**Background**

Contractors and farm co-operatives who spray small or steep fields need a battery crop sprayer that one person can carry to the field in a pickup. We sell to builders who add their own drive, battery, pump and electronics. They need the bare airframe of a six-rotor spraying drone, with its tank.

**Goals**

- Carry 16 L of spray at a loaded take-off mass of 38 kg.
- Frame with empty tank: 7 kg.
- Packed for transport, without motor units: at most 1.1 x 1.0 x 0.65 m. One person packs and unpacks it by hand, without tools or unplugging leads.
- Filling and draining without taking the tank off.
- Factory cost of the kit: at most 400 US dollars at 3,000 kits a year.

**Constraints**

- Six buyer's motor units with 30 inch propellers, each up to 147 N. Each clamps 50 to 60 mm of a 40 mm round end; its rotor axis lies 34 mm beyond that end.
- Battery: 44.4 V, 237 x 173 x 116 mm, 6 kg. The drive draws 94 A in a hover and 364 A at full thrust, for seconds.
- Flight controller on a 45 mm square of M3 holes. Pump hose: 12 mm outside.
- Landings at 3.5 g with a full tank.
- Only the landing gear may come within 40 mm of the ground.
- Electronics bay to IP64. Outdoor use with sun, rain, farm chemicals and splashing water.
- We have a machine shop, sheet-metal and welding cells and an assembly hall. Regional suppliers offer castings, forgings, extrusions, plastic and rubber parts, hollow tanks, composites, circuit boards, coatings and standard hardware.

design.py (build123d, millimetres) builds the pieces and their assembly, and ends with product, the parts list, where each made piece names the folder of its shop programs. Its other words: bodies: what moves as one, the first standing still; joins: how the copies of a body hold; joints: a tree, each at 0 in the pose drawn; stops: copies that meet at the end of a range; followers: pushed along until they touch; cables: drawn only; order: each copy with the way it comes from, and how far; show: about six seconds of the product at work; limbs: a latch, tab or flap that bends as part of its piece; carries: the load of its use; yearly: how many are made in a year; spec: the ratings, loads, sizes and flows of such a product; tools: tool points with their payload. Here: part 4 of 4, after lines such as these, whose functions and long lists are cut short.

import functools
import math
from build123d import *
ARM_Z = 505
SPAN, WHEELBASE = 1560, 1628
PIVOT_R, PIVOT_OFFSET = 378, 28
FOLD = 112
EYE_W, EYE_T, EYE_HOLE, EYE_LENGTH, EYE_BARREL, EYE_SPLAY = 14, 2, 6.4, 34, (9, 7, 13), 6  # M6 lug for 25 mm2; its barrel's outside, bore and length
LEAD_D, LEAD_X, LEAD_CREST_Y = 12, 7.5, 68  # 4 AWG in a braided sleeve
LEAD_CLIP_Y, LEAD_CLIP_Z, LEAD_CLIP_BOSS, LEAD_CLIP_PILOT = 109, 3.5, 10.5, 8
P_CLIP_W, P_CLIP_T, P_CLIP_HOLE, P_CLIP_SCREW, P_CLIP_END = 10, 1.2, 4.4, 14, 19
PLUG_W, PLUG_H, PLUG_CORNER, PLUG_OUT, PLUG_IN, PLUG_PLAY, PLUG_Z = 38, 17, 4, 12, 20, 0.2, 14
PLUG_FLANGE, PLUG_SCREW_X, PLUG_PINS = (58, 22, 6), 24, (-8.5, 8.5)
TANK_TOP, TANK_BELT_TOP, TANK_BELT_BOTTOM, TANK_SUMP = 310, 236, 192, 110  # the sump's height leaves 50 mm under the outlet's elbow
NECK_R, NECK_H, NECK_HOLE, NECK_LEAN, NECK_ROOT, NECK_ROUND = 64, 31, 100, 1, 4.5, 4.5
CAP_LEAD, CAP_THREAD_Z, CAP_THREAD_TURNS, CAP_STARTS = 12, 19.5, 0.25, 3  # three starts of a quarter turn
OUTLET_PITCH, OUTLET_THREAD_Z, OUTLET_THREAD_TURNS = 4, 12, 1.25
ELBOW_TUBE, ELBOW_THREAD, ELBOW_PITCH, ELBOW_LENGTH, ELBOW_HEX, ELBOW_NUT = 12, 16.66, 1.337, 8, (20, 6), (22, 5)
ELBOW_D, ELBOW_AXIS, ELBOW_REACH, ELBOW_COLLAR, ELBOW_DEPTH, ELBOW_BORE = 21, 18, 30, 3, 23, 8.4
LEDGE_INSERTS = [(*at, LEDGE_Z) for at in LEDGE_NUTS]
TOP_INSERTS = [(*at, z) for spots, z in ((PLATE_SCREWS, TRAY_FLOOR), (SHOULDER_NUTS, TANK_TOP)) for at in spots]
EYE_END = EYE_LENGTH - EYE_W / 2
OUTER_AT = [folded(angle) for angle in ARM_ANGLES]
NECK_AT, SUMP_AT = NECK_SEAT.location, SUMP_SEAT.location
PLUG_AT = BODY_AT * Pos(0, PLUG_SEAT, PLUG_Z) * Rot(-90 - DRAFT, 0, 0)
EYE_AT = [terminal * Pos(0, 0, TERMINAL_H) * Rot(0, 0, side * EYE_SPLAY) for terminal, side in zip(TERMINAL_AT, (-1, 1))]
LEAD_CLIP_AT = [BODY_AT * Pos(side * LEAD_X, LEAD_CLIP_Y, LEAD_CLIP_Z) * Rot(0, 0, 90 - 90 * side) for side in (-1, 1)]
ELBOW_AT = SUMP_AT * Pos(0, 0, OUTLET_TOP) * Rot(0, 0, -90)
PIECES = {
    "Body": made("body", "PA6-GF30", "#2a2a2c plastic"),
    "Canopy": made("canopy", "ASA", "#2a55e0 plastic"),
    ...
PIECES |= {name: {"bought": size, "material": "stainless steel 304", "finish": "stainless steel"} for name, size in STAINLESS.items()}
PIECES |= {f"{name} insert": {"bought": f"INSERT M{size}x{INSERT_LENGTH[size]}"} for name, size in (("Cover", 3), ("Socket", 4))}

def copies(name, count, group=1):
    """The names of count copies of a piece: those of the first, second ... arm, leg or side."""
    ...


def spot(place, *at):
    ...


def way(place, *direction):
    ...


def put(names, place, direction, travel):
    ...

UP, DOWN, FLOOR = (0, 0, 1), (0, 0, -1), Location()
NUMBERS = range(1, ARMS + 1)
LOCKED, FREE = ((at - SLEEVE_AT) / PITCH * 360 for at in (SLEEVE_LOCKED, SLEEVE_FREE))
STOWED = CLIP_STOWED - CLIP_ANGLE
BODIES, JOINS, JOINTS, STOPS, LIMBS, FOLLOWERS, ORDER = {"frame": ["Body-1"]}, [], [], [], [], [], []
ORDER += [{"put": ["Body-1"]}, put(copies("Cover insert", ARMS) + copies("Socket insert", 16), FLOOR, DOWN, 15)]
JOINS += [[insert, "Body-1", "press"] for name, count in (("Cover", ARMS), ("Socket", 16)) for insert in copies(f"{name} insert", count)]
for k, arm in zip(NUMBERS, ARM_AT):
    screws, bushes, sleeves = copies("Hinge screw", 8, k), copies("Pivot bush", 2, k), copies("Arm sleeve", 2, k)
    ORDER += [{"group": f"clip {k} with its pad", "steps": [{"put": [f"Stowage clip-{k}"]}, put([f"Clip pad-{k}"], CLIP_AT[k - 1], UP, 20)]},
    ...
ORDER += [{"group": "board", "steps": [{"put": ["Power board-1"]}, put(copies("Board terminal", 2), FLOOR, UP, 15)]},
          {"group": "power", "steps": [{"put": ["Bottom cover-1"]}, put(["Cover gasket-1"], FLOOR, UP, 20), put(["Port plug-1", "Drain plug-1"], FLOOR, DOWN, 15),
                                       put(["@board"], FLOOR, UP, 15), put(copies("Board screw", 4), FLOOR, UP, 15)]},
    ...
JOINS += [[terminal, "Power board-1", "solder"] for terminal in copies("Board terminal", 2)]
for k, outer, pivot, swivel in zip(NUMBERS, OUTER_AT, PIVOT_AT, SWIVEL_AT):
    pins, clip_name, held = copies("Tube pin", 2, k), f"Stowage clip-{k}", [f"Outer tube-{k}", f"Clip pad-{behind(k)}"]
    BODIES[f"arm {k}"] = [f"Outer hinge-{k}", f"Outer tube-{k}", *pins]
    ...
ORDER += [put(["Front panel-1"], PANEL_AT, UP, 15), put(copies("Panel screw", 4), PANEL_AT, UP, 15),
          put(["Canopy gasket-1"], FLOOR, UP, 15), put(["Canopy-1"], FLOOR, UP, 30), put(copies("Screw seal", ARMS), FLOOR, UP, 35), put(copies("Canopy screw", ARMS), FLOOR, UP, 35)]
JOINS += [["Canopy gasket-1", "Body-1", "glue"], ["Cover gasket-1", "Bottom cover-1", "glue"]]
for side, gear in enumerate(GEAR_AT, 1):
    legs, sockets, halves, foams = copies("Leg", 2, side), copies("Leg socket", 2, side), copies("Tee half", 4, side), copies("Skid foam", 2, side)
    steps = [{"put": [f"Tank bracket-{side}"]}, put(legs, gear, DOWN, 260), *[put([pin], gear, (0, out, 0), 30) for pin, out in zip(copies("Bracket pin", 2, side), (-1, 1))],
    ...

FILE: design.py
# Tank. Its inserts are moulded in, and no hole but the two necks' goes through its wall.
BODIES |= {"cap": ["Filler cap-1", "Cap seal-1", "Vent-1"], "outlet": ["Outlet-1", "Outlet seal-1", "Elbow stud-1", "Elbow nut-1"], "elbow": ["Elbow-1"]}
JOINTS += [{"name": name, "type": "screw", "on": "frame", "moves": body, "at": spot(place, 0, 0, 0), "axis": way(place, *UP), "pitch": pitch, "range": [0, 360 * math.ceil(turns)], "comes_out": True}
           for name, body, place, pitch, turns in (("filler", "cap", NECK_AT, CAP_LEAD, CAP_THREAD_TURNS), ("drain", "outlet", SUMP_AT, OUTLET_PITCH, OUTLET_THREAD_TURNS))]
JOINTS += [{"name": "elbow", "type": "hinge", "on": "outlet", "moves": "elbow", "at": spot(ELBOW_AT, 0, 0, ELBOW_HEX[1]), "axis": way(ELBOW_AT, *UP)}]
INSERTS = copies("Ledge insert", len(LEDGE_INSERTS)) + copies("Top insert", len(TOP_INSERTS))
JOINS += [["Tether ring-1", "Tank-1", "snap"], ["Strainer-1", "Tank-1", "rests"], ["Cap seal-1", "Filler cap-1", "press"],
          ["Outlet seal-1", "Outlet-1", "press"], ["Vent-1", "Filler cap-1", "snap"], *[["Tank-1", insert, "overmould"] for insert in INSERTS]]
ORDER += [{"group": "tank", "steps": [
    {"put": ["Tank-1", *INSERTS]}, put(["Tether ring-1"], NECK_AT, UP, 35),
    put(["Tether screw-1"], NECK_AT, UP, 15), put(["Battery plate-1"], FLOOR, UP, 40), put(copies("Plate washer", 2), FLOOR, UP, 40), put(copies("Plate screw", 2), FLOOR, UP, 40)]},
    put(["@tank"], FLOOR, DOWN, 110), put(copies("Tank washer", 4), FLOOR, UP, 80), put(copies("Tank screw", 4), FLOOR, UP, 80), put(["Strainer-1"], NECK_AT, UP, 85),
    {"group": "cap", "steps": [{"put": ["Filler cap-1"]}, put(["Cap seal-1"], NECK_AT, DOWN, 25), put(["Vent-1"], NECK_AT, UP, 12)]},
    put(["@cap"], NECK_AT, UP, 25) | {"lead": CAP_LEAD, "at": spot(NECK_AT, 0, 0, 0)},
    {"group": "outlet", "steps": [{"put": ["Outlet-1"]}, put(["Elbow stud-1", "Elbow-1"], SUMP_AT, UP, 15), put(["Elbow nut-1"], SUMP_AT, DOWN, 20), put(["Outlet seal-1"], SUMP_AT, DOWN, 20)]},
    put(["@outlet"], SUMP_AT, UP, 18) | {"lead": OUTLET_PITCH, "at": spot(SUMP_AT, 0, 0, 0)}]

# One rail: 44.4 V from the buyer's 12-cell pack, 94 A in a hover and 364 A at full thrust. It comes in by the anti-spark plug in the rear wall, which is the main
# disconnect, and two 4 AWG leads, which full thrust warms by 1.5 K a second. They run in braided sleeves, are clipped down 3 mm clear of the deck's edge, and end in crimped lugs.
# The power board shares it among six XT60 sockets (15 A each in a hover, 60 A at most), one for each motor's controller, and two XT30 sockets for the pump and the flight controller,
# each behind a plug-in blade fuse that breaks 1000 A at 58 V. The pack has its own protection; the motors' sockets have no fuse, since one that blew would stop a rotor in flight.
# With the canopy off, the fuses and the lugs' screws are reached through the deck's windows; the board then comes out downward on its cover.
# Pack, straps, motors, pump, flight controller and their leads are the buyer's. A motor's leads pass through tube, hinge and inner arm and the bung's three holes
# into the well; the pump's lead goes down through the board and a gland that takes the port plug's place.
AFT, LEAD_RUN = [0, 1, 0], LEAD_D / 2 + P_CLIP_T
CABLES = [{"d": LEAD_D, "finish": colour, "through": [
    ["frame", spot(eye, 0, EYE_END, EYE_BARREL[0] / 2), way(eye, *AFT)], *[["frame", spot(Pos(0, y, 0) * clip, 0, 0, LEAD_RUN), AFT] for y in (LEAD_CREST_Y - LEAD_CLIP_Y, -P_CLIP_W / 2, P_CLIP_W / 2)],
    ["frame", spot(PLUG_AT, pin, 0, -PLUG_IN), AFT]]} for eye, clip, pin, colour in zip(EYE_AT, LEAD_CLIP_AT, PLUG_PINS, ("black rubber", "red rubber"))]

each = lambda name, value: {f"{name} {k}": value for k in NUMBERS}
product = {
    "name": "Folding six-arm spraying drone frame, 16 L", "yearly": 3000, "pieces": PIECES,
    "bodies": BODIES, "joins": JOINS, "joints": JOINTS, "stops": STOPS, "limbs": LIMBS, "followers": FOLLOWERS, "cables": CABLES, "order": ORDER,
    "show": [{"move": each("lock", FREE), "seconds": 0.7},
             {"move": each("fold", FOLD), "seconds": 2.3},
             {"move": each("swivel", STOWED), "seconds": 1},
             {"move": each("lock", LOCKED), "seconds": 2}],
    "tools": [{"on": "Tank-1", "at": [0, 0, TANK_BELT_BOTTOM], "payload_kg": 16}],
    "carries": [{"on": ["Tank-1"], "newtons": 160}, {"on": ["Battery plate-1"], "newtons": 60}],
    "spec": {"grams": 7000, "volts": 44.4, "ip": 64,  # the IP number is that of the electronics bay
             "loads": [{"on": "Inner hinge-1", "newtons": 147, "way": UP, "at": [WHEELBASE / 2, 0, ARM_Z]},  # one rotor at full thrust, with its arm open
                       {"on": "Outer hinge-1", "newtons": 147, "way": UP, "at": spot(OUTER_AT[0], (WHEELBASE / 2 - PIVOT_R) / 2, 0, 0)}],  # the same with half the moment, which is the knuckle's share
             "flows": [{"of": "water", "bar": 0.02, "in": spot(NECK_AT, 0, 0, NECK_H - 4), "out": spot(ELBOW_AT, ELBOW_REACH - 3, 0, ELBOW_AXIS), "bore": 5}]},
}
